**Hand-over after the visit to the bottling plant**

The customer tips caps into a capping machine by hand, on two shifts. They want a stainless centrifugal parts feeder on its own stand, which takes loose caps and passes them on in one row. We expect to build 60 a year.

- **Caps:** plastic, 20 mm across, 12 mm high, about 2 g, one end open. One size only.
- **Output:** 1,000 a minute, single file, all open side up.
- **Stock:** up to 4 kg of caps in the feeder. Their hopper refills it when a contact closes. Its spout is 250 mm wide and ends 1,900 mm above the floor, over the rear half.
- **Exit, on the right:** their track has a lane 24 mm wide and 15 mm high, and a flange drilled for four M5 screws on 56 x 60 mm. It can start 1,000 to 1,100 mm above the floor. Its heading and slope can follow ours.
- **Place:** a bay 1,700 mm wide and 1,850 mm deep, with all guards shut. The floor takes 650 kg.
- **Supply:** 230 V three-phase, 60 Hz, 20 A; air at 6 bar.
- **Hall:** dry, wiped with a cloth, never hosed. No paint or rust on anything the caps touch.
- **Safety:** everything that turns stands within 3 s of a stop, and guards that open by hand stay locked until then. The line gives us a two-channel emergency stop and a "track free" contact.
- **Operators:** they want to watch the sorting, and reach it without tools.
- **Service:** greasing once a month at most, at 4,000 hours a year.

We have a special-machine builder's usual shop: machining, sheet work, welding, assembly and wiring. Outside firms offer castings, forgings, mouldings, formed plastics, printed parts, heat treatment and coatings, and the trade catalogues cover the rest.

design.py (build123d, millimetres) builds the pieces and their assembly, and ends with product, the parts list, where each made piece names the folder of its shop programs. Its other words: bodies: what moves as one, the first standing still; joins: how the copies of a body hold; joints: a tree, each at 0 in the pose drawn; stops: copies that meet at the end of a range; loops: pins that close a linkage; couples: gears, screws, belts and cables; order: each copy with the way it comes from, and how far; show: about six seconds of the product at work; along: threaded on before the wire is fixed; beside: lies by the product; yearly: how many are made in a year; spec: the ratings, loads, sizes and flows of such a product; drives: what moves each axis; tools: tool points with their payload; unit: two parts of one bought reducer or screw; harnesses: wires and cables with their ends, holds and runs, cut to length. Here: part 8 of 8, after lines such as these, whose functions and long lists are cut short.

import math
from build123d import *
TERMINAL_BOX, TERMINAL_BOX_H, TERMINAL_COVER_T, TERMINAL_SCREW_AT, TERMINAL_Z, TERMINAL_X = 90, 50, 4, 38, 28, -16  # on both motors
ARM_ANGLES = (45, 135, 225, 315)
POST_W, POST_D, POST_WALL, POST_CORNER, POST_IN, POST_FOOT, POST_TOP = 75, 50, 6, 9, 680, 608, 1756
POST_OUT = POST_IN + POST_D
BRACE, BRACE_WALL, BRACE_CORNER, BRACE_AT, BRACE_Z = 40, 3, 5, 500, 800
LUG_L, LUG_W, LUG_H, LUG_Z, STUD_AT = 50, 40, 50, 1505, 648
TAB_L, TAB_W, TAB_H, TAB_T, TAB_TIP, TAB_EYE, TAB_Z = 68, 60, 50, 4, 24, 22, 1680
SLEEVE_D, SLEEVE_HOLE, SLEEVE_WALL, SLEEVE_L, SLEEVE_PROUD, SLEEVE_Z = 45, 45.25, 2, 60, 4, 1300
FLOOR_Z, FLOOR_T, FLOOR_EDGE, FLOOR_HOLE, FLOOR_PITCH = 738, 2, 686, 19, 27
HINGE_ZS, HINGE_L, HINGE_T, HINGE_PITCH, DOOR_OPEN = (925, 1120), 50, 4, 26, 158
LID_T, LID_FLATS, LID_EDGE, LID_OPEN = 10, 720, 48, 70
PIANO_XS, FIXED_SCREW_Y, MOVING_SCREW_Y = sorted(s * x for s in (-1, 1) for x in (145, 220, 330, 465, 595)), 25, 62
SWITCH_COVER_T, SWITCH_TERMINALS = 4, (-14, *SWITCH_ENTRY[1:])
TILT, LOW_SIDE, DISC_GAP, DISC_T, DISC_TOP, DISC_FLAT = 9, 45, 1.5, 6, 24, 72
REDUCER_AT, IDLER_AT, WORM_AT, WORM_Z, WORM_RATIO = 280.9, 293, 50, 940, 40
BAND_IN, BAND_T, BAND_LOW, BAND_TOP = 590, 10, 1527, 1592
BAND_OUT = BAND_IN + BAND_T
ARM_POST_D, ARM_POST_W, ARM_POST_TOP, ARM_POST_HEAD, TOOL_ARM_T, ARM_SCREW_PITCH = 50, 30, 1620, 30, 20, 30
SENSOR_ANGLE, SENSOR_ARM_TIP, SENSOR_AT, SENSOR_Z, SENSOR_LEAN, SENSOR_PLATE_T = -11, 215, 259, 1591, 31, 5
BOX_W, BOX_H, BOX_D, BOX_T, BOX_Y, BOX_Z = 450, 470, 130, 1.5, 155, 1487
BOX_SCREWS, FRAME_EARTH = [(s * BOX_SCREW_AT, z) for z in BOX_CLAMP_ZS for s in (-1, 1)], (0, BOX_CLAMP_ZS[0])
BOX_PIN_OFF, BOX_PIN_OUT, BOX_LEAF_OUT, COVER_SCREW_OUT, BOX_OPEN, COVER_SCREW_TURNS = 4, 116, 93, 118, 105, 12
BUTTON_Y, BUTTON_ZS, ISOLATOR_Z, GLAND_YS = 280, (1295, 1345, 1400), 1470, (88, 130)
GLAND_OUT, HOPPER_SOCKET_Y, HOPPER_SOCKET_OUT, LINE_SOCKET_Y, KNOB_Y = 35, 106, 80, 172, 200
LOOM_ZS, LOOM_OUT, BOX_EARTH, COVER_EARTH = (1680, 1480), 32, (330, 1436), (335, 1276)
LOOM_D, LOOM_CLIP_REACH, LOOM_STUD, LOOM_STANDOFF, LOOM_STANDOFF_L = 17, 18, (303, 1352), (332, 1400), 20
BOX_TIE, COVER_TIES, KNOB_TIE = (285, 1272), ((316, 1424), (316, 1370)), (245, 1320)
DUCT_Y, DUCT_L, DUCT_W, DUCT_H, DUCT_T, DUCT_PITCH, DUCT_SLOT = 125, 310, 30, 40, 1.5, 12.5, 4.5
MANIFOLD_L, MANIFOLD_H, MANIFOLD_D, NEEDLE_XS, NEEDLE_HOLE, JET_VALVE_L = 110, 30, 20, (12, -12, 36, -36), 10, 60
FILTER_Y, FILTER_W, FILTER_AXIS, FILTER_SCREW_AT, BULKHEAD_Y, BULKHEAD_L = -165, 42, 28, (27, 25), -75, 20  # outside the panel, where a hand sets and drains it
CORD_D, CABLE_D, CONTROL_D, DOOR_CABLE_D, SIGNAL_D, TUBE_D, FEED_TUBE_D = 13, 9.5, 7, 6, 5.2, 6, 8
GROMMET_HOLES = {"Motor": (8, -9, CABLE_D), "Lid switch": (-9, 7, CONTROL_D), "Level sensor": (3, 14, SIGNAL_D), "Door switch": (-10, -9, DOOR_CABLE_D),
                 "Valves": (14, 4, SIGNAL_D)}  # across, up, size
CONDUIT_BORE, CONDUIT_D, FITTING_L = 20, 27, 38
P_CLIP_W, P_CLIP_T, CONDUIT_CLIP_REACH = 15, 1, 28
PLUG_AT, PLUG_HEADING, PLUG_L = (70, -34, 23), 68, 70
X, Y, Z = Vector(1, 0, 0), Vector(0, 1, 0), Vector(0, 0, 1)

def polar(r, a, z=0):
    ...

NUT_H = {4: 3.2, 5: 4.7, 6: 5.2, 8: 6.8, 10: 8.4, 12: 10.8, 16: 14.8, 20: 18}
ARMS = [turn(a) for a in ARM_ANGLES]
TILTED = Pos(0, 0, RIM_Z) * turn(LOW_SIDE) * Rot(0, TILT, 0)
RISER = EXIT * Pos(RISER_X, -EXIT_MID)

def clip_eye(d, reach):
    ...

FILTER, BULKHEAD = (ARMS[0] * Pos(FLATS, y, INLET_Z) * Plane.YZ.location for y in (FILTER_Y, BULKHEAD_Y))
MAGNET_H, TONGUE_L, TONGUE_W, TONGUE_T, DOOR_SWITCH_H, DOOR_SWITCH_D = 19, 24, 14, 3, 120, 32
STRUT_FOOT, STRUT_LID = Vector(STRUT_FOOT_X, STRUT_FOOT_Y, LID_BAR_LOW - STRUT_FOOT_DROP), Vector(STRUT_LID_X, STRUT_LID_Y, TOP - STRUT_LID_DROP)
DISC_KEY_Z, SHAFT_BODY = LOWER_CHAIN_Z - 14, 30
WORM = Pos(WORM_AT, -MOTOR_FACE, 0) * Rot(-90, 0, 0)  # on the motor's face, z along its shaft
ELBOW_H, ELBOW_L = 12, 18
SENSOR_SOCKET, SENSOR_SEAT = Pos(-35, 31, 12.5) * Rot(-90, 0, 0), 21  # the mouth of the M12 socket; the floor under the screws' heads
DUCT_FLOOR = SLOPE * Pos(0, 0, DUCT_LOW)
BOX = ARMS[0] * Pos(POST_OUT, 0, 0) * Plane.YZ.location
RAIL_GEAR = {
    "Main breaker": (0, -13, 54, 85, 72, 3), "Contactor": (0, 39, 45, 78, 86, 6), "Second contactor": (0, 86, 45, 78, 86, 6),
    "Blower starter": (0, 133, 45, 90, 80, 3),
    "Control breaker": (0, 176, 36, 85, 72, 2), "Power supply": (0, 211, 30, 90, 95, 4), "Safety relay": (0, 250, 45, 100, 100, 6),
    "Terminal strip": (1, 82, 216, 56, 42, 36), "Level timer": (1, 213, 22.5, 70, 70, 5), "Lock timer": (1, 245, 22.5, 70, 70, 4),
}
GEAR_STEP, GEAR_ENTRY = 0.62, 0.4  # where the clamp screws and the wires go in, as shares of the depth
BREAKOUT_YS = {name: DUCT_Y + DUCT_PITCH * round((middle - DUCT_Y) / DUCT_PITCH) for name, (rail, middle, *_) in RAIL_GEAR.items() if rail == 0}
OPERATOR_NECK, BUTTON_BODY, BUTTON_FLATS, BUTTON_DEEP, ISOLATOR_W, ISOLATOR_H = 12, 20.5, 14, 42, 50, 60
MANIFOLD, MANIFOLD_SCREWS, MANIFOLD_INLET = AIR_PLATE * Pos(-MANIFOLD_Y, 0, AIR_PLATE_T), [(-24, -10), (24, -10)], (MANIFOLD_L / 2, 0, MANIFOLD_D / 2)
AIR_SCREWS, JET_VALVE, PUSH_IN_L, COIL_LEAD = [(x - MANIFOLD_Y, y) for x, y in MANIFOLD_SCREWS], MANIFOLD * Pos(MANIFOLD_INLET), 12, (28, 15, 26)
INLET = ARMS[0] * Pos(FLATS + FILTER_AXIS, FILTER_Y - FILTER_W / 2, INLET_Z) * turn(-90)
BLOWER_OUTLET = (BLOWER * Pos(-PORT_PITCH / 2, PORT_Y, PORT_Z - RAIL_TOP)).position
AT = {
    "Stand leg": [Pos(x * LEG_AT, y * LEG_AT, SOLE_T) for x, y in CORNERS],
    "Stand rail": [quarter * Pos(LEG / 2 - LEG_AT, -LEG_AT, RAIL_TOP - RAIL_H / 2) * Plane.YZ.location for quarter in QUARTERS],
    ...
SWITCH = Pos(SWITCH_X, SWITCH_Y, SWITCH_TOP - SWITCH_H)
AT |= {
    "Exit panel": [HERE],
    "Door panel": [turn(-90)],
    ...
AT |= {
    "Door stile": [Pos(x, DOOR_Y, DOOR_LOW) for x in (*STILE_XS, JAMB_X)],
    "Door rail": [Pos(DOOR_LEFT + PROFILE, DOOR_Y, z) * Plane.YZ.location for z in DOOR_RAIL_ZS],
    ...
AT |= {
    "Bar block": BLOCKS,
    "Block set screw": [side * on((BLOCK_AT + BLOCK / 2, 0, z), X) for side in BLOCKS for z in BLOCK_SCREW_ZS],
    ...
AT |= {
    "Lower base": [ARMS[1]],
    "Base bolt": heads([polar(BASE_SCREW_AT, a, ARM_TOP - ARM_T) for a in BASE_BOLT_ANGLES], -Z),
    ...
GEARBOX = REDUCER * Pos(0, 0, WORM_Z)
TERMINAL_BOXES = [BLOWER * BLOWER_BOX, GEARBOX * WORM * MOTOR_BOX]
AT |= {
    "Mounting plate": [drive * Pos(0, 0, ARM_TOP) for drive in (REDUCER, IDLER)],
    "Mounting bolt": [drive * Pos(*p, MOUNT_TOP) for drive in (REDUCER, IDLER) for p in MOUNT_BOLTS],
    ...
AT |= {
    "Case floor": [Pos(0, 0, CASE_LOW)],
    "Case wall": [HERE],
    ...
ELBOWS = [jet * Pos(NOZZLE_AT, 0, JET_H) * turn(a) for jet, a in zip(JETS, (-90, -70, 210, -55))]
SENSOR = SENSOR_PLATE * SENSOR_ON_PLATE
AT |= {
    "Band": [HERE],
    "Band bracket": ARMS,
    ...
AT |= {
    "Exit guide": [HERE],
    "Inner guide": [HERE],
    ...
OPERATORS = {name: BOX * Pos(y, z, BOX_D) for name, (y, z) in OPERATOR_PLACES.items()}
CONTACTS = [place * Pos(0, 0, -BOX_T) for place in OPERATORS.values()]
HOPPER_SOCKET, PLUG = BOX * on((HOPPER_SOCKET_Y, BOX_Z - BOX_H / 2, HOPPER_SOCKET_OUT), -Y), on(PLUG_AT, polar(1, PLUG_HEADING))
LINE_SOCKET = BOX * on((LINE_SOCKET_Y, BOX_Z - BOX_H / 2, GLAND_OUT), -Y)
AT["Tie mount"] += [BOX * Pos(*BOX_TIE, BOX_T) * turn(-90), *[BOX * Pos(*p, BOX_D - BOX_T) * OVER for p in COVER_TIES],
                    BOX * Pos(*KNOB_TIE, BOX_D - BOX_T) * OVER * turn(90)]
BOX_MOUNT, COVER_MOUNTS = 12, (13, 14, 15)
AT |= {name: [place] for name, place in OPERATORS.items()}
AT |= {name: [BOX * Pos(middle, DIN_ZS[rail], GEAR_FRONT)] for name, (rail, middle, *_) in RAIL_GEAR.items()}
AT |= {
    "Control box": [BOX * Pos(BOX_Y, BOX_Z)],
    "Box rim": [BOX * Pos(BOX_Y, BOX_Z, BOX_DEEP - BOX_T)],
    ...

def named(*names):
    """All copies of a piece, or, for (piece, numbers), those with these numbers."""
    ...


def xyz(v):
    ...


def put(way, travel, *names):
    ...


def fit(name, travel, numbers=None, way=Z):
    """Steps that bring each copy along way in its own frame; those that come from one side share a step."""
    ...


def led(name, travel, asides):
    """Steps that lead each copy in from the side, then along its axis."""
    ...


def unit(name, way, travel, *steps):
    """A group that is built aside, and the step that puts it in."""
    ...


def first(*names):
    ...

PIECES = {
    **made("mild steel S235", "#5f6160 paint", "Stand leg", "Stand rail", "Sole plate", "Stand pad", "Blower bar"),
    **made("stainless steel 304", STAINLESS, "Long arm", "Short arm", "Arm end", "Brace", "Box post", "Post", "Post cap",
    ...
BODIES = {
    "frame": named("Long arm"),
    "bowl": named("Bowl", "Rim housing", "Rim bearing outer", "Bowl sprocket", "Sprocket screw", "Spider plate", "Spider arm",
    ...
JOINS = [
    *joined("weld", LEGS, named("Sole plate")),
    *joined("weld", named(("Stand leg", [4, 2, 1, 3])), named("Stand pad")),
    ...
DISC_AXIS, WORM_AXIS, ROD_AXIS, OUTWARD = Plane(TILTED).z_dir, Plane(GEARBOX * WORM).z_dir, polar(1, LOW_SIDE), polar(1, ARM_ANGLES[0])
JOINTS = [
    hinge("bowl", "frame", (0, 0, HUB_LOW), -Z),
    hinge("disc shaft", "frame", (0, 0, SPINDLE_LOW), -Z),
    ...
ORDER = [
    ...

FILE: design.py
    *unit("lid bar", Z, 330,
          first("Lid bar"),
          *unit("splash guard", -Z, 30, first("Guard strip"), put(X, 20, "Splash guard"), *fit("Guard screw", 15),
                *fit("Guard nut", 15), put(-X, 20, ("Hanger", [2])), *fit("Hanger screw", 20, [3, 4])),
          *unit("ramp", -Z, 30, first("Return ramp"), *fit("Ramp skirt", 20), *fit("Skirt strip", 20), *fit("Skirt screw", 12), *fit("Skirt nut", 12),
                put(-X, 20, ("Hanger", [1])), *fit("Hanger screw", 20, [1, 2])),
          *fit("Hanger bolt", 45),
          *unit("infeed", Y, 30, first("Infeed chute"), *fit("Chute strap", 20, way=X), *fit("Chute flap", 20, way=-Z),
                *fit("Flap screw", 12), *fit("Flap nut", 12)), *fit("Strap screw", 20),
          put(-Z, 20, "Strut foot bracket"), *fit("Strut bar screw", 15)),
    put(Z, 20, "Bar dome nut"),
    *unit("door panel", -Y, 250,
          first("Door panel"), put(Y, 30, "Switch shelf"), put(Y, 30, "Lid switch"), *fit("Tie mount", 10, [9]),
          *fit("Lid switch screw", 40), *fit("Lid switch nut", 15), *fit("Switch gland", 15), put(Y, 30, "Door switch", "Door release"), *fit("Door switch screw", 15),
          *unit("door", -Y, 60,
                first("Door pane"),
                *unit("lower rail", -Z, 20, first(("Door rail", [1])), put(-X, 80, ("Door slot nut", [1, 2])), put(X, 80, ("Door slot nut", [7, 8]))),
                *unit("upper rail", Z, 20, first(("Door rail", [2])), put(X, 80, ("Door slot nut", [9, 10])), put(-X, 80, ("Door slot nut", [15, 16]))),
                put(-X, 20, ("Door stile", [1])), put(X, 20, ("Door stile", [2])), put(Z, 430, ("Door slot nut", [3, 4, 5, 6, 11, 12, 13, 14, *range(17, 23)])),
                put(-Y, 20, "Corner plate"), *fit("Corner screw", 15), put(-Y, 20, "Door handle"), *fit("Handle screw", 50),
                put(Y, 20, "Door magnet", "Door key"), *fit("Magnet screw", 20),
                put(-X, 20, ("Door stile", [3])), put(Z, 430, "Jamb slot nut"), put(-Y, 20, "Hinge jamb leaf", "Hinge door leaf"),
                *fit("Jamb leaf screw", 15), *fit("Door leaf screw", 15),
                put(Y, 10, "Jamb shim")),
          put(Y, 10, "Jamb bar"), *fit("Jamb screw", 20)),
    *unit("rear panel", Y, 100, first("Rear panel"), *fit("Rear panel nut", 10)), *fit("Panel screw", 15, [3, 4, 5, 6, 11, 12, 13, 14]),
    put(Z, 40, "Switch cover", "Switch bezel", "Lid release"), *fit("Switch cover screw", 12),
    *unit("rear lid", Z, 70,
          first("Rear lid"), put(-Z, 20, ("Piano bar leaf", [2]), ("Piano lid leaf", [2])), *fit("Rear lid screw", 20, range(1, len(PIANO_XS) + 1)),
          *fit("Rear lid nut", 10),
          put(-Z, 20, "Lid rib"), *fit("Rib screw", 30), *fit("Rib nut", 10)),
    *fit("Rear lid screw", 20, [len(PIANO_XS) + k for k in (1, 2)]),
    *unit("front lid", Z, 70,
          first("Front lid"), put(-Z, 20, ("Piano bar leaf", [1]), ("Piano lid leaf", [1])), *fit("Front lid screw", 20), *fit("Front lid nut", 10),
          put(-Z, 20, "Strut bracket"), *fit("Strut lid screw", 30), *fit("Strut lid nut", 12),
          put(-Z, 20, "Lid key"), *fit("Key screw", 25), *fit("Key nut", 12)),
    *fit("Piano screw", 15),
    # The gas spring goes in at its full length, with the lid held open
    put(X, 750, "Gas spring tube", "Gas spring rod", "Ball stud"),
    {"put": named("Ball stud nut"), "path": [xyz(X * -30), xyz(Y * -20), xyz(Z * -10), xyz(X * -750)]},

    *unit("exit panel", X, 100,
          first("Exit panel"), *fit("Exit cover nut", 10), *fit("Tie mount", 10, [1]),
          *fit("Exit guard stud", 15, way=-Z), *fit("Regulator nut", 10), put(-X, 20, "Exit guard"), *fit("Exit guard nut", 15),
          *unit("air inlet", OUTWARD, 30, first("Filter regulator"), put(Plane(INLET).x_dir, 15, "Air valve", "Air valve lever"), *fit("Air coupler", 15)),
          *fit("Regulator screw", 12), *fit("Bulkhead elbow", 25), *fit("Bulkhead nut", 25)),
    put(X, 20, "Exit cover"), *fit("Exit cover screw", 10), put(-X, 100, "Plain panel"), *fit("Panel screw", 15, [1, 2, 7, 8, 9, 10, 15, 16]),
    put(-Z, 60, "Earth spacer"), put(-Z, 60, "Earth toothed washer"), *fit("Earth screw", 25),
    *unit("control box", OUTWARD, 30,
          first("Control box"), *fit("Box cover nut", 10), *fit("Box hinge nut", 10, range(1, 5)), *fit("Box rim", 10), *fit("Gear standoff", 15, way=-Z),
          *fit("Conduit fitting", 15, [1]), *fit("Cable gland", 15), *fit("Gland nut", 15), *fit("Hopper socket", 15), *fit("Line socket", 15),
          *fit("Socket nut", 15), *fit("Bridging plug", 15),
          {"put": named(("Tie mount", [BOX_MOUNT])), "path": [xyz(OUTWARD * 15), xyz(OUTWARD * 200 + Z * (BOX_Z - BOX_TIE[1]))]}),
    *fit("Box clamp", 20), *led("Box bolt", 16, [OUTWARD * 200 + Z * (BOX_Z - z) for _, z in BOX_SCREWS]),
    *fit("Frame earth stud", 15), *fit("Stud toothed washer", 20, [3]), *fit("Earth stud nut", 20, [3]),
    *fit("Sleeve grommet", 20),
    *unit("gear plate", OUTWARD, 130,
          first("Gear plate"), *fit("Gear nut", 10), *fit("Earth stud", 20, way=-Z), *fit("Stud toothed washer", 20, [1]),
          *fit("Earth stud nut", 20, [1]), *fit("Loom stud", 15, way=-Z), *fit("Loom clip", 15, [1]), *fit("Loom clip nut", 15), *fit("Wire duct", 10),
          *fit("DIN rail", 20), *fit("Rail toothed washer", 10), *fit("Rail screw", 10), *fit("Inverter", 20), *fit("Inverter screw", 110),
          *[put(OUTWARD, 20, name) for name in (*BREAKOUT_YS, "Level timer", "Lock timer")],
          put(OUTWARD, 20, "Terminal strip", "Terminal bar", "Earth terminal bar")),
    *fit("Gear screw", 20), *fit("Earth lug nut", BOX_D, [1]),
    {"put": named(("Earth lug nut", [3])), "path": [xyz(OUTWARD * 15), xyz(OUTWARD * 200 + Z * (BOX_Z - FRAME_EARTH[1]))]}, *fit("Duct lid", 20),
    *unit("box cover", OUTWARD, 70,
          first("Box cover"), *fit("Cover earth stud", 15, way=-Z), *fit("Stud toothed washer", 15, [2]), *fit("Earth stud nut", 15, [2]),
          *fit("Earth lug nut", 15, [2]), *fit("Box hinge nut", 10, range(5, 9)), *fit("Cover gasket", 25),
          *fit("Loom standoff", 25, way=-Z), *fit("Tie mount", 25, COVER_MOUNTS), *fit("Loom clip", 15, [2]), *fit("Loom clip screw", 15),
          put(OUTWARD, 50, *OPERATORS), put(-OUTWARD, 50, "Button nut", "Isolator")),
    put(Plane(BOX).x_dir, 20, "Box hinge leaf", "Cover hinge leaf"), *fit("Box hinge screw", 10), *fit("Box cover screw", 12),
]

POST = ARMS[0]
ACROSS = Plane(POST).y_dir


def by_post(out, across, z):
    """A point by the post that carries the control box."""
    return xyz((POST * Pos(out, across, z)).position)


def around(r, a, z):
    return xyz(polar(r, a, z))


def end(copy, by, place, way=Z, **more):
    """A cable's end at a place, leaving along way in that place's frame."""
    return {"on": copy, "by": by, "at": xyz(place.position), "out": xyz((place * Pos(way)).position - place.position), **more}


def poles(name, low, high, side=-1):
    """Ferrules in the poles low to high of a piece of rail gear; side -1 is its lower row."""
    _, _, width, height, depth, count = RAIL_GEAR[name]
    place = AT[name][0] * Pos(width * ((low + high - 1) / 2 / count - 0.5), side * height / 2, GEAR_ENTRY * depth)
    return end(f"{name}-1", "ferrule", place, Y * side, row=xyz(ACROSS), pitch=width / count)


def tie(copy, at, along):
    return {"tie": copy, "at": xyz(at), "along": xyz(along)}


def band_tie(r, a, z, sense=1):
    return tie("Band-1", polar(r, a, z), polar(sense, a + 90))


def mount_tie(k, d, sense=1):
    place = AT["Tie mount"][k - 1]
    return tie(f"Tie mount-{k}", (place * Pos(0, 0, 5.2 + d / 2)).position, Plane(place).y_dir * sense)


def clip(name, k, d, reach):
    place = AT[name][k - 1]
    return {"by": f"{name}-{k}", "at": xyz((place * Pos(clip_eye(d, reach))).position), "along": xyz(Plane(place).y_dir)}


def gland(name, k=1, sense=1):
    place = AT[name][k - 1]
    return {"by": f"{name}-{k}", "at": xyz((place * Pos(0, 0, 15)).position), "along": xyz(Plane(place).z_dir * sense)}


def terminals(copy, place):
    """A row of screw terminals under a unit's cover."""
    return end(copy, "screw", place, X, row=xyz(Plane(place).y_dir), pitch=6)


def later(station):
    """An end or hold that waits for the control box."""
    return {**station, "after": IN_BOX}


def grommet(cable):
    across, up, _ = GROMMET_HOLES[cable]
    return later({"by": "Sleeve grommet-1", "at": by_post(POST_OUT - 3, across, SLEEVE_Z + up), "along": xyz(OUTWARD)})


def through_sleeve(cable):
    across, up, _ = GROMMET_HOLES[cable]
    return [by_post(POST_IN - 15, across, SLEEVE_Z + up), "grommet"]


def line(name, after, a, b, holds, way, kind, d, *cores, pins=None):
    """A harness of one cable or tube from a to b; its cores are (net, colour, amps), pin to pin unless the pins at a are given."""
    wired = {"cores": [[net, str(pins[k - 1] if pins else k), str(k), colour, amps] for k, (net, colour, amps) in enumerate(cores, 1)]} if cores else {}
    return {"name": name, "after": after, "ends": {"a": a, "b": b}, "holds": holds, "runs": [["a", *way, "b"]],
            "cables": [{"kind": kind, "d": d, "from": "a", "to": "b", **wired}]}


def in_conduit(harness):
    """Sheathes a cable from its first hold to its last."""
    way, = harness["runs"]
    return {**harness, "runs": [way[:3], {"via": way[2:-2], "cover": f"dark grey conduit {CONDUIT_BORE}"}, way[-3:]]}


def jet_tube(name, colour, k, holds, way):
    outlet, inlet = MANIFOLD * Pos(NEEDLE_XS[k], MANIFOLD_H / 2 + PUSH_IN_L, MANIFOLD_D / 2), ELBOWS[k] * Pos(ELBOW_L, 0, ELBOW_H)
    return line(name, "Arm screw-1", end("Valve manifold-1", "fitting", outlet, Y), end(f"Jet elbow-{k + 1}", "fitting", inlet, X),
                holds, way, f"{colour} PU hose 6x4", TUBE_D)


def phases(prefix, amps):
    return [(f"{prefix}{k}", colour, amps) for k, colour in enumerate(("brown", "black", "grey"), 1)] + [("PE", "green-yellow", 0)]


IN_BOX, TUBE_R, SIGNAL_R = "Gear screw-1", BAND_IN - 3.3, BAND_OUT + 2.9
BRACE_TOP, DRIVE_IN = BRACE_Z + BRACE / 2 + 3.3, "Mounting bolt-8"

# Supplies: 230 V three-phase, 8 A, from the plug through isolator and main breaker; 24 V, 2.5 A, from the rail supply; air at 6 bar from the coupler.
# Motor, 1.8 A: both contactors and the inverter, cable "Motor". Blower, 5.5 A: both contactors and its starter, cable "Blower".
# Stop circuit: lid, door, the line's emergency stop, the box's own and Stop lie in series in both channels of the safety relay. When one opens, RUN
# falls at once and the inverter ramps the bowl down in 1.5 s; after 2 s the outputs K1 and K2 drop one contactor each. Start resets the relay only
# through a mirror contact of each contactor, so that a welded one is found.
# Guard locks, 0.3 A each: springs lock lid and door. The contactors' second mirror contacts start the lock timer, and 10 s later, well after even an
# unbraked bowl has stopped, the unlock switch can feed both solenoids; cables "Lid switch" and "Door switch". Without power, a key frees each lock.
# RUN feeds the jets' valve, 3 W, cable "Valves". Through the line's track-free contact, cable "Line", it becomes FEED, which runs the inverter at
# the speed knob's setting and powers the level timer.
# Level sensor: starts the level timer, whose contact calls the hopper through a contact of the safety relay; cables "Level sensor" and "Hopper call".
HARNESSES = [
    in_conduit(line("Supply cord", IN_BOX, end("Mains plug-1", "mould", PLUG * Pos(0, 0, PLUG_L - 10)), poles("Terminal strip", 18, 21),
                    {"plug": gland("Conduit fitting", 2),
                     "clip": clip("Conduit clip", 1, CONDUIT_D, CONDUIT_CLIP_REACH),
                     "post": mount_tie(2, CONDUIT_D, -1), "gland": gland("Conduit fitting", 1, -1)},
                    [25, "plug", 460, [170, 150, 70], [250, 180, 170], "clip", 625, [295, 240, 480], [320, 340, 640], "post",
                     635, by_post(775, 70, 770), "gland", 129],
                    "4x2.5 dark grey rubber cable", CORD_D, *phases("L", 8))),
    line("Blower", DRIVE_IN, terminals("Blower-1", TERMINAL_BOXES[0] * Pos(TERMINAL_X, 0, TERMINAL_Z)), later(poles("Terminal strip", 25, 28)),
         {"box": gland("Terminal box gland"), "bar": mount_tie(10, CABLE_D), "post": mount_tie(3, CABLE_D, -1), "gland": later(gland("Cable gland", 1, -1))},
         [74, "box", 415, [-165, 15, 360], [-190, 90, 240], "bar", 980, [-130, 390, 260], [150, 390, 540], by_post(600, 55, 635),
          "post", 680, by_post(790, 115, 730), "gland", 130],
         "4x1.5 black cable", CABLE_D, *phases("B", 5.5)),
    line("Motor", DRIVE_IN, terminals("Motor case-1", TERMINAL_BOXES[1] * Pos(TERMINAL_X, 0, TERMINAL_Z)),
         later(end("Inverter-1", "ferrule", AT["Inverter"][0] * Pos(0, -53, 42), -Y, row=xyz(ACROSS), pitch=7.5)),
         {"box": gland("Terminal box gland", 2), "gusset": mount_tie(4, CABLE_D), "grommet": grommet("Motor"), "back": later(mount_tie(BOX_MOUNT, CABLE_D))},
         [74, "box", 270, by_post(590, -140, 915), "gusset", 430, by_post(590, -20, 1150), by_post(595, 5, 1265), *through_sleeve("Motor"),
          370, by_post(800, 30, 1285), by_post(795, 175, 1290), "back", 310, by_post(760, 345, 1330), by_post(778, 336, 1440)],
         "4x1.5 black screened cable", CABLE_D, *phases("M", 1.8)),
    line("Lid switch", "Panel screw-14", terminals("Lid switch-1", SWITCH * Pos(SWITCH_TERMINALS)), later(poles("Terminal strip", 1, 6)),
         {"gland": gland("Switch gland"), "tab": tie("Lifting tab-4", polar(STUD_AT - 22, ARM_ANGLES[3], TAB_Z + 4), polar(1, 45)),
          "block": mount_tie(7, CONTROL_D), "lug": mount_tie(6, CONTROL_D, -1), "grommet": grommet("Lid switch")},
         [70, "gland", 480, [150, -605, 1705], [235, -640, 1680], [315, -600, 1680], "tab", 525, around(640, -25, 1690), "block",
          540, around(645, 30, 1635), "lug", 330, by_post(610, -20, 1365), *through_sleeve("Lid switch"), 73],
         "6x0.5 light grey cable", CONTROL_D, ("S11", "brown", 0.1), ("S12", "white", 0.1), ("S21", "blue", 0.1), ("S22", "black", 0.1),
         ("LOCK", "pink", 0.3), ("0V", "grey", 0.3)),
    line("Level sensor", IN_BOX, end("Level sensor-1", "M12 4", SENSOR * SENSOR_SOCKET), poles("Terminal strip", 7, 9),
         {"arm": tie("Sensor arm-1", polar(405, SENSOR_ANGLE, ARM_POST_TOP + TOOL_ARM_T + 3), polar(1, SENSOR_ANGLE)),
          "band": band_tie(SIGNAL_R, 20, 1560), "rear": band_tie(SIGNAL_R, 32, 1560), "post": mount_tie(11, SIGNAL_D, -1),
          "grommet": grommet("Level sensor")},
         [275, [220, -60, 1692], "arm", 700, [505, -150, 1635], [572, -185, 1612], around(640, -17, 1585), around(645, -3, 1565),
          "band", 135, around(615, 26, 1560),
          "rear", 275, around(614, 38, 1535), by_post(620, -45, 1480), "post", 148, by_post(650, 4, 1335), *through_sleeve("Level sensor"), 69],
         "3x0.34 yellow cable", SIGNAL_D, ("+24V", "brown", 0.1), ("0V", "blue", 0.1), ("LEVEL", "black", 0.1), pins=(1, 3, 4)),
    line("Door switch", IN_BOX, end("Door switch-1", "lead", AT["Door switch"][0] * Pos(0, -DOOR_SWITCH_H / 2, -13), -Y), poles("Terminal strip", 10, 15),
         {"panel": mount_tie(9, DOOR_CABLE_D), "floor": tie("Front floor guard-1", (235, -620, FLOOR_Z + FLOOR_T + 3.3), Y),
          "front": tie("Brace-3", (270, -BRACE_AT, BRACE_TOP), X), "right": tie("Brace-4", (BRACE_AT, 150, BRACE_TOP), Y),
          "gusset": mount_tie(5, DOOR_CABLE_D), "grommet": grommet("Door switch")},
         [105, "panel", 155, "floor", 210, [220, -555, 800], [215, -520, 830], "front", 790, [340, -470, 860], [460, -340, 855],
          [500, -200, 828], "right", 410, by_post(640, -90, 870),
          "gusset", 400, by_post(635, -38, 1130), by_post(620, -25, 1260), *through_sleeve("Door switch"), 115],
         "6x0.34 black cable", DOOR_CABLE_D, ("S12", "brown", 0.1), ("S13", "white", 0.1), ("S22", "blue", 0.1), ("S23", "black", 0.1),
         ("LOCK", "pink", 0.3), ("0V", "grey", 0.3)),
    line("Line", IN_BOX, end("Line socket-1", "lead", LINE_SOCKET * Pos(0, 0, -9), -Z), poles("Terminal strip", 31, 36), {}, [105],
         "6x0.34 black cable", DOOR_CABLE_D, ("S13", "brown", 0.1), ("S14", "white", 0.1), ("S23", "blue", 0.1), ("S24", "black", 0.1),
         ("RUN", "pink", 0.1), ("FEED", "grey", 0.1)),
    line("Hopper call", IN_BOX, end("Hopper socket-1", "lead", HOPPER_SOCKET * Pos(0, 0, -9), -Z), poles("Terminal strip", 22, 23), {},
         [125, by_post(POST_OUT + HOPPER_SOCKET_OUT, HOPPER_SOCKET_Y, 1290)], "2x0.34 black cable", SIGNAL_D, ("HOPPER1", "brown", 0.1),
         ("HOPPER2", "white", 0.1)),
    line("Valves", IN_BOX, end("Jet valve-1", "lead", JET_VALVE * Pos(COIL_LEAD), Y), poles("Terminal strip", 16, 17), {"grommet": grommet("Valves")},
         [245, by_post(638, 100, 1265), by_post(640, 40, 1300), *through_sleeve("Valves"), 105], "2x0.34 black cable",
         SIGNAL_D, ("RUN", "brown", 0.15), ("0V", "blue", 0.15)),
    line("Air supply", "Bulkhead nut-1", end("Filter regulator-1", "fitting", FILTER * Pos(FILTER_W / 2, 0, FILTER_AXIS), X),
         end("Bulkhead elbow-1", "fitting", BULKHEAD * Pos(-ELBOW_L, 0, FILTER_AXIS), -X), {}, [51], "black PU hose 8x5", FEED_TUBE_D),
    line("Valve feed", "Exit cover-1", end("Bulkhead elbow-1", "fitting", BULKHEAD * Pos(0, 0, -BULKHEAD_L), -Z),
         end("Jet valve-1", "fitting", JET_VALVE * Pos(JET_VALVE_L, 0), X), {},
         [475, by_post(620, -100, 1065), by_post(610, -170, 1130), by_post(655, -110, 1185)], "black PU hose 8x5", FEED_TUBE_D),  # slack enough to unplug as the panel comes off
    jet_tube("Arm jet", "orange", 0, {"t1": band_tie(TUBE_R, 101, 1565), "t2": band_tie(TUBE_R, 165, 1565), "t3": mount_tie(8, TUBE_D)},
             [695, around(640, 63, 1420), around(565, 73, 1525), around(560, 85, 1560), "t1", 660, around(562, 121, 1565),
              around(562, 150, 1565), "t2", 490, around(555, 180, 1560), around(558, -160, 1565), "t3", 365, around(535, -128, 1545)]),
    jet_tube("Left jet", "green", 1, {"t1": band_tie(TUBE_R, 104, 1553), "t2": band_tie(TUBE_R, 162, 1553)},
             [695, around(640, 65, 1405), around(565, 75, 1515), around(560, 85, 1548), "t1", 595, around(562, 121, 1553),
              around(562, 150, 1553), "t2", 275, around(570, 176, 1535)]),
    jet_tube("Right jet", "blue", 2, {"t1": band_tie(TUBE_R, 16, 1550, -1)},
             [680, around(620, 55, 1400), around(560, 45, 1505), around(562, 26, 1550), "t1", 480, around(582, 8, 1520),
              around(622, 1, 1514), around(626, -11, 1514)]),
    jet_tube("Rear jet", "black", 3, {"t1": band_tie(TUBE_R, 96, 1547)},
             [590, around(640, 67, 1390), around(565, 77, 1505), around(560, 85, 1535), "t1", 210, around(560, 108, 1532)]),
]

# The loom in the box lies in two ducts, above and below the upper rail, and goes on to the cover in a free loop that hangs between two clips.
# On the cover it is tied at each branch. Its 24 V wires are insulated for the mains.
UPPER_GEAR = {"brk": "Main breaker", "k1": "Contactor", "k2": "Second contactor", "starter": "Blower starter", "cb": "Control breaker",
              "psu": "Power supply", "relay": "Safety relay"}
LOWER_GEAR = {"x1": ("Terminal strip", 1, 9, "brk"), "x10": ("Terminal strip", 10, 17, "k1"), "x18": ("Terminal strip", 18, 24, "k2"),
              "x25": ("Terminal strip", 25, 30, "starter"), "x31": ("Terminal strip", 31, 36, "cb"),
              "level": ("Level timer", 1, 5, "psu"), "lock": ("Lock timer", 1, 4, "relay")}  # piece, first pole, last pole, the breakout that feeds them
COVER_GEAR = {"main": ("Isolator-1", 5, ISOLATOR_W, 8), "estop": ("Emergency stop-1", 2, BUTTON_FLATS, 4),
              "start": ("Start button-1", 1, BUTTON_FLATS, 8), "stop": ("Stop button-1", 0, BUTTON_FLATS, 4),
              "unlock": ("Unlock switch-1", 3, BUTTON_FLATS, 8), "speed": ("Speed knob-1", 4, BUTTON_FLATS, 5)}  # copy, place, width, pitch of its terminals


def in_box(across, z, out):
    return by_post(POST_OUT + out, across, z)


LOOM_ENDS = {
    **{f"{key} {row}": poles(name, 1, RAIL_GEAR[name][5], side) for key, name in UPPER_GEAR.items() for row, side in (("top", 1), ("low", -1))},
    **{key: poles(name, low, high, 1) for key, (name, low, high, _) in LOWER_GEAR.items()},
    **{key: end(copy, "ferrule", CONTACTS[k] * Pos(width / 2, 0, -30), X, row=xyz(Z), pitch=pitch) for key, (copy, k, width, pitch) in COVER_GEAR.items()},
    "inverter": end("Inverter-1", "ferrule", AT["Inverter"][0] * Pos(0, 53, 42), Y, row=xyz(ACROSS), pitch=7.5),
    "control": end("Inverter-1", "ferrule", AT["Inverter"][0] * Pos(-22, -53, 62), -Y, row=xyz(ACROSS), pitch=4),
    "earth": end("Earth stud-1", "ring M5", AT["Earth stud nut"][0] * Pos(0, 0, NUT_H[5]), -X, row=xyz(OUTWARD)),
    "cover": end("Cover earth stud-1", "ring M5", Pos((AT["Earth stud nut"][1] * Pos(0, 0, NUT_H[5])).position), row=xyz(-OUTWARD)),
}
LOOM_HOLDS = {
    **{f"by {key} {row}": {"at": in_box(BREAKOUT_YS[name], z, LOOM_OUT), "along": xyz(ACROSS)} for key, name in UPPER_GEAR.items()
       for row, z in zip(("top", "low"), LOOM_ZS)},
    "by control": {"at": in_box(295, LOOM_ZS[1], LOOM_OUT), "along": xyz(ACROSS)},
    **{f"{where} clip": clip("Loom clip", k, LOOM_D, LOOM_CLIP_REACH) for k, where in enumerate(("plate", "cover"), 1)},
    **{f"by {key}": mount_tie(k, d) for key, k, d in zip(("estop", "start", "knobs"), COVER_MOUNTS, (11, 11, 7))},
}


def loom_run(*stations):
    return {"via": [item for station in stations for item in (station, 0)][:-1], "dressed": True}


def branch(key, row, side, to):
    """Leaves the duct square to its wall, upward or downward."""
    z = LOOM_ZS[row == "low"] + side * (DUCT_W / 2 + 5)
    return {"via": [f"by {key} {row}", 0, in_box(BREAKOUT_YS[UPPER_GEAR[key]], z, LOOM_OUT), to], "dressed": True}


def loom_wires(size, amps, *links):
    """Each link is a net and the pins that it joins, one after another."""
    return [[net, a, b, size, amps] for net, *pins in links for a, b in zip(pins, pins[1:])]


THREE = (1, 2, 3)
HARNESSES.append({
    "name": "Box loom", "after": IN_BOX, "ends": LOOM_ENDS, "holds": LOOM_HOLDS,
    "runs": [
        *[{**loom_run(*[f"by {key} {row}" for key in UPPER_GEAR]), "in": duct} for row, duct in zip(("top", "low"), named("Wire duct"))],
        loom_run("by relay top", "inverter"),
        loom_run("by relay low", "by control"),
        {"via": ["by control", 0, in_box(304, 1503, 52), "control"], "dressed": True},
        {"via": ["by control", 0, in_box(308, 1455, 32), in_box(300, 1410, 30), in_box(286, 1372, 24), "plate clip"], "dressed": True},
        {"via": ["plate clip", 260, in_box(294, 1293, 33), in_box(317, 1278, 61), in_box(341, 1293, 89), "cover clip"], "cover": "spiral"},
        {"via": ["cover clip", 0, in_box(351, 1470, 99), "main"], "dressed": True},
        {"via": ["cover clip", 0, in_box(348, 1440, 108), in_box(333, 1453, 116), in_box(318, 1442, 118), "by estop"], "dressed": True},
        loom_run("by estop", "by start"),
        loom_run("by start", "stop"),
        loom_run("by start", "cover"),
        {"via": ["by start", 0, in_box(BUTTON_Y + 30, 1322, 119), "by knobs"], "dressed": True},
        *[loom_run("by knobs", key) for key in ("unlock", "speed")],
        {"via": ["by brk top", 0, in_box(-54, LOOM_ZS[0] - 25, LOOM_OUT), in_box(-54, LOOM_ZS[1] + 25, LOOM_OUT), "by brk low"], "dressed": True},
        *[branch(key, row, side, f"{key} {row}") for key in UPPER_GEAR for row, side in (("top", -1), ("low", 1))],
        *[branch(feed, "low", -1, key) for key, (*_, feed) in LOWER_GEAR.items()],
        *[loom_run(f"by {key}", key) for key in ("estop", "start")],
        {"via": ["by relay low", 0, in_box(BREAKOUT_YS["Safety relay"], 1448, 24), "earth"], "dressed": True},
    ],
    "wires": [
        *loom_wires("2.5 mm2 black", 8, *[link for k in THREE for link in (
            (f"L{k}", f"x18.{k}", f"main.{k}"), (f"1L{k}", f"main.{k + 3}", f"brk low.{k}"), (f"2L{k}", f"brk top.{k}", f"k1 top.{k}"),
            (f"3L{k}", f"k1 low.{k}", f"k2 low.{k}"), (f"4L{k}", f"k2 top.{k}", f"starter top.{k}"))]),
        *loom_wires("1.5 mm2 black", 5.5, *[(f"B{k}", f"starter low.{k}", f"x25.{k}") for k in THREE]),
        *loom_wires("1.5 mm2 black", 2.5, *[(f"4L{k}", f"starter top.{k}", f"inverter.{k}") for k in THREE]),
        *loom_wires("1.5 mm2 black", 0.5, *[link for k in (1, 2) for link in ((f"2L{k}", f"k1 top.{k}", f"cb top.{k}"), (f"5L{k}", f"cb low.{k}", f"psu low.{k}"))]),
        *loom_wires("2.5 mm2 green-yellow", 0, ("PE", "x18.4", "earth.1"), ("PE", "x25.5", "psu low.3"), ("PE", "x25.6", "inverter.4"),
                    ("PE", "x18.7", "cover.1")),
        *loom_wires("0.75 mm2 600 V blue", 1,
                    ("+24V", "relay top.1", "psu top.1", "k1 top.6"), ("+24V", "psu top.2", "x1.7", "start.1"),
                    ("0V", "x10.6", "x1.6", "psu top.3", "x1.8", "x10.8"), ("0V", "psu top.4", "k1 low.4", "k2 low.4", "relay low.1"),
                    ("K1", "relay top.5", "k1 top.4"), ("K2", "relay top.6", "k2 top.4"), ("RUN", "relay top.4", "x10.7", "x31.5"),
                    ("OFF1", "k1 low.6", "k2 low.6"), ("OFF", "lock.1", "k2 top.6", "lock.3"), ("REST", "lock.4", "unlock.1"),
                    ("LOCK", "unlock.2", "x10.5", "x1.5")),
        *loom_wires("0.5 mm2 600 V blue", 0.1,
                    ("S11", "relay top.2", "x1.1"), ("S12", "x1.2", "x10.1"), ("S13", "x10.2", "x31.1"), ("S14", "x31.2", "estop.1"),
                    ("S15", "estop.2", "stop.1"), ("S16", "stop.2", "relay low.2"),
                    ("S21", "relay top.3", "x1.3"), ("S22", "x1.4", "x10.3"), ("S23", "x10.4", "x31.3"), ("S24", "x31.4", "estop.3"),
                    ("S25", "estop.4", "stop.3"), ("S26", "stop.4", "relay low.3"),
                    ("START", "start.2", "k2 low.5"), ("START1", "k2 top.5", "k1 top.5"), ("START2", "k1 low.5", "relay low.4"),
                    ("FEED", "x31.6", "level.1", "control.1"), ("0V", "relay low.1", "level.2", "lock.2", "control.2"),
                    ("+10V", "control.3", "speed.1"), ("SPEED", "speed.2", "control.4"), ("ACM", "control.5", "speed.3"),
                    ("LEVEL", "x1.9", "level.3"), ("HOPPER1", "x18.5", "relay low.5"), ("CALL", "relay low.6", "level.4"), ("HOPPER2", "level.5", "x18.6")),
    ],
})
HARNESSES.append({
    "name": "Frame earth", "after": IN_BOX,
    "ends": {"a": poles("Terminal strip", 24, 24), "b": end("Frame earth stud-1", "ring M5", AT["Earth stud nut"][2] * Pos(0, 0, NUT_H[5]), X, row=xyz(OUTWARD))},
    "runs": [{"via": ["a", 0, in_box(115, 1322, 20), in_box(102, 1288, 10), in_box(55, 1267, 11), "b"], "dressed": True}],
    "wires": loom_wires("2.5 mm2 green-yellow", 0, ("PE", "a.1", "b.1")),
})

product = {
    "name": "Centrifugal parts feeder",
    "yearly": 60,
    "pieces": {name: PIECES[name] for name in AT},
    "bodies": BODIES,
    "joins": JOINS,
    "joints": JOINTS,
    "stops": [
        {"joint": "lid", "at": 0, "between": ["Front lid-1", "Door panel-1"]},
        {"joint": "lid", "at": LID_OPEN, "between": ["Gas spring rod-1", "Gas spring tube-1"]},
        {"joint": "door", "at": 0, "between": ["Door magnet-1", "Door switch-1"]},
        {"joint": "door", "at": DOOR_OPEN, "between": ["Door leaf screw-1", "Jamb leaf screw-1"]},
        {"joint": "air valve", "at": 0, "between": ["Air valve lever-1", "Air valve-1"]},
        {"joint": "air valve", "at": 90, "between": ["Air valve lever-1", "Air valve-1"]},
        *[{"joint": "bleed valve", "at": a, "between": ["Bleed lever-1", "Bleed valve-1"]} for a in (0, 90)],
        {"joint": "box cover", "at": 0, "between": ["Cover gasket-1", "Box rim-1"]},
        {"joint": "box cover", "at": BOX_OPEN, "between": ["Cover hinge leaf-1", "Box hinge leaf-1"]},
    ],
    "loops": [
        {"between": ["strut rod", "lid"], "type": "ball", "at": xyz(STRUT_LID), "axis": xyz(X)},
        *[{"between": ["disc", f"roller {k}"], "type": "slot", "at": xyz(place.position), "axis": xyz(ROD_AXIS), "along": xyz(DISC_AXIS)}
          for k, place in enumerate(AT["Drive roller"], 1)],
    ],
    "couples": [
        {"follows": "reducer", "drive": "bowl", "between": ["Reducer sprocket-1", "Bowl sprocket-1"], "belt": "Upper chain-1"},
        {"follows": "idler", "drive": "bowl", "between": ["Upper idler sprocket-1", "Bowl sprocket-1"], "belt": "Upper chain-1"},
        {"follows": "disc shaft", "drive": "idler", "between": ["Disc sprocket-1", "Lower idler sprocket-1"], "belt": "Lower chain-1"},
        {"follows": "motor", "drive": "reducer", "ratio": WORM_RATIO, "between": ["Reducer worm-1", "Reducer wheel-1"], "unit": True},
    ],
    # 2.05 N m through 40:1 at 68% and 42 to 48 teeth; the limiter's 70 N m sets the peak
    "drives": [{"joint": "bowl", "by": ["Motor case-1", "Motor shaft-1"], "rated": 60, "peak": 80, "speed": 226, "brake": False}],
    "tools": [{"on": "Disc-1", "at": xyz((TILTED * Pos(DISC_FLAT, 0, DISC_TOP)).position), "payload_kg": 5}],
    "beside": ["Mains plug-1"],
    "harnesses": HARNESSES,
    "order": ORDER,
    "show": [
        {"move": {"lid": LID_OPEN, "door": 90}, "seconds": 1.2},
        {"move": {"lid": 0, "door": 0}, "seconds": 1},
        {"move": {"air valve": 90}, "seconds": 0.4},
        {"move": {"bowl": 720}, "seconds": 3.6, "steady": True},
    ],
    "spec": {
        "grams": 560000,
        "size": [1480, 1640, 1840],
        "volts": 230,
        "watts": 2200,
        "mates": [
            ["Motor case-1", "NEMA 56C motor", xyz((GEARBOX * WORM).position), xyz(WORM_AXIS)],
            ["Reducer case-1", "NEMA 56C input", xyz((GEARBOX * WORM).position), xyz(-WORM_AXIS)],
            ["Output shaft-1", "keyed shaft 25"],
            ["Disc shaft-1", "keyed shaft 25", [0, 0, DISC_KEY_Z], xyz(Z)],
            ["Disc shaft-1", "shaft seat 6205"],
            ["Spindle housing-1", "housing seat 6205"],
            ["Box cover-1", "22 hole", xyz(OPERATORS["Emergency stop"].position), xyz(OUTWARD)],
            ["Air valve-1", "G1/4 port", xyz(AT["Air coupler"][0].position), xyz(Plane(INLET).x_dir)],
        ],
        # 0.2 bar is the blower's most, against a blocked chute; the jets' air runs in the hoses under harnesses
        "flows": [{"of": "air", "bar": 0.2, "in": xyz(AT["Intake filter"][0].position), "out": xyz(BLOWER_OUTLET), "bore": 50},
                  {"of": "air", "bar": 0.2, "in": xyz(BLOWER_OUTLET), "out": xyz(RISER.position + Z * (DUCT_FLOOR.position.Z - 40)), "bore": 60}],
        "work": [{"drive": "bowl", "by": "motor", "out": "disc", "travel": 421, "newtons": 10000, "rated": 60000}],
        "loads": [{"joint": "bowl", "newton_metres": 60}, {"on": "Disc-1", "newtons": 50, "way": [0, 0, -1]}],
    },
}
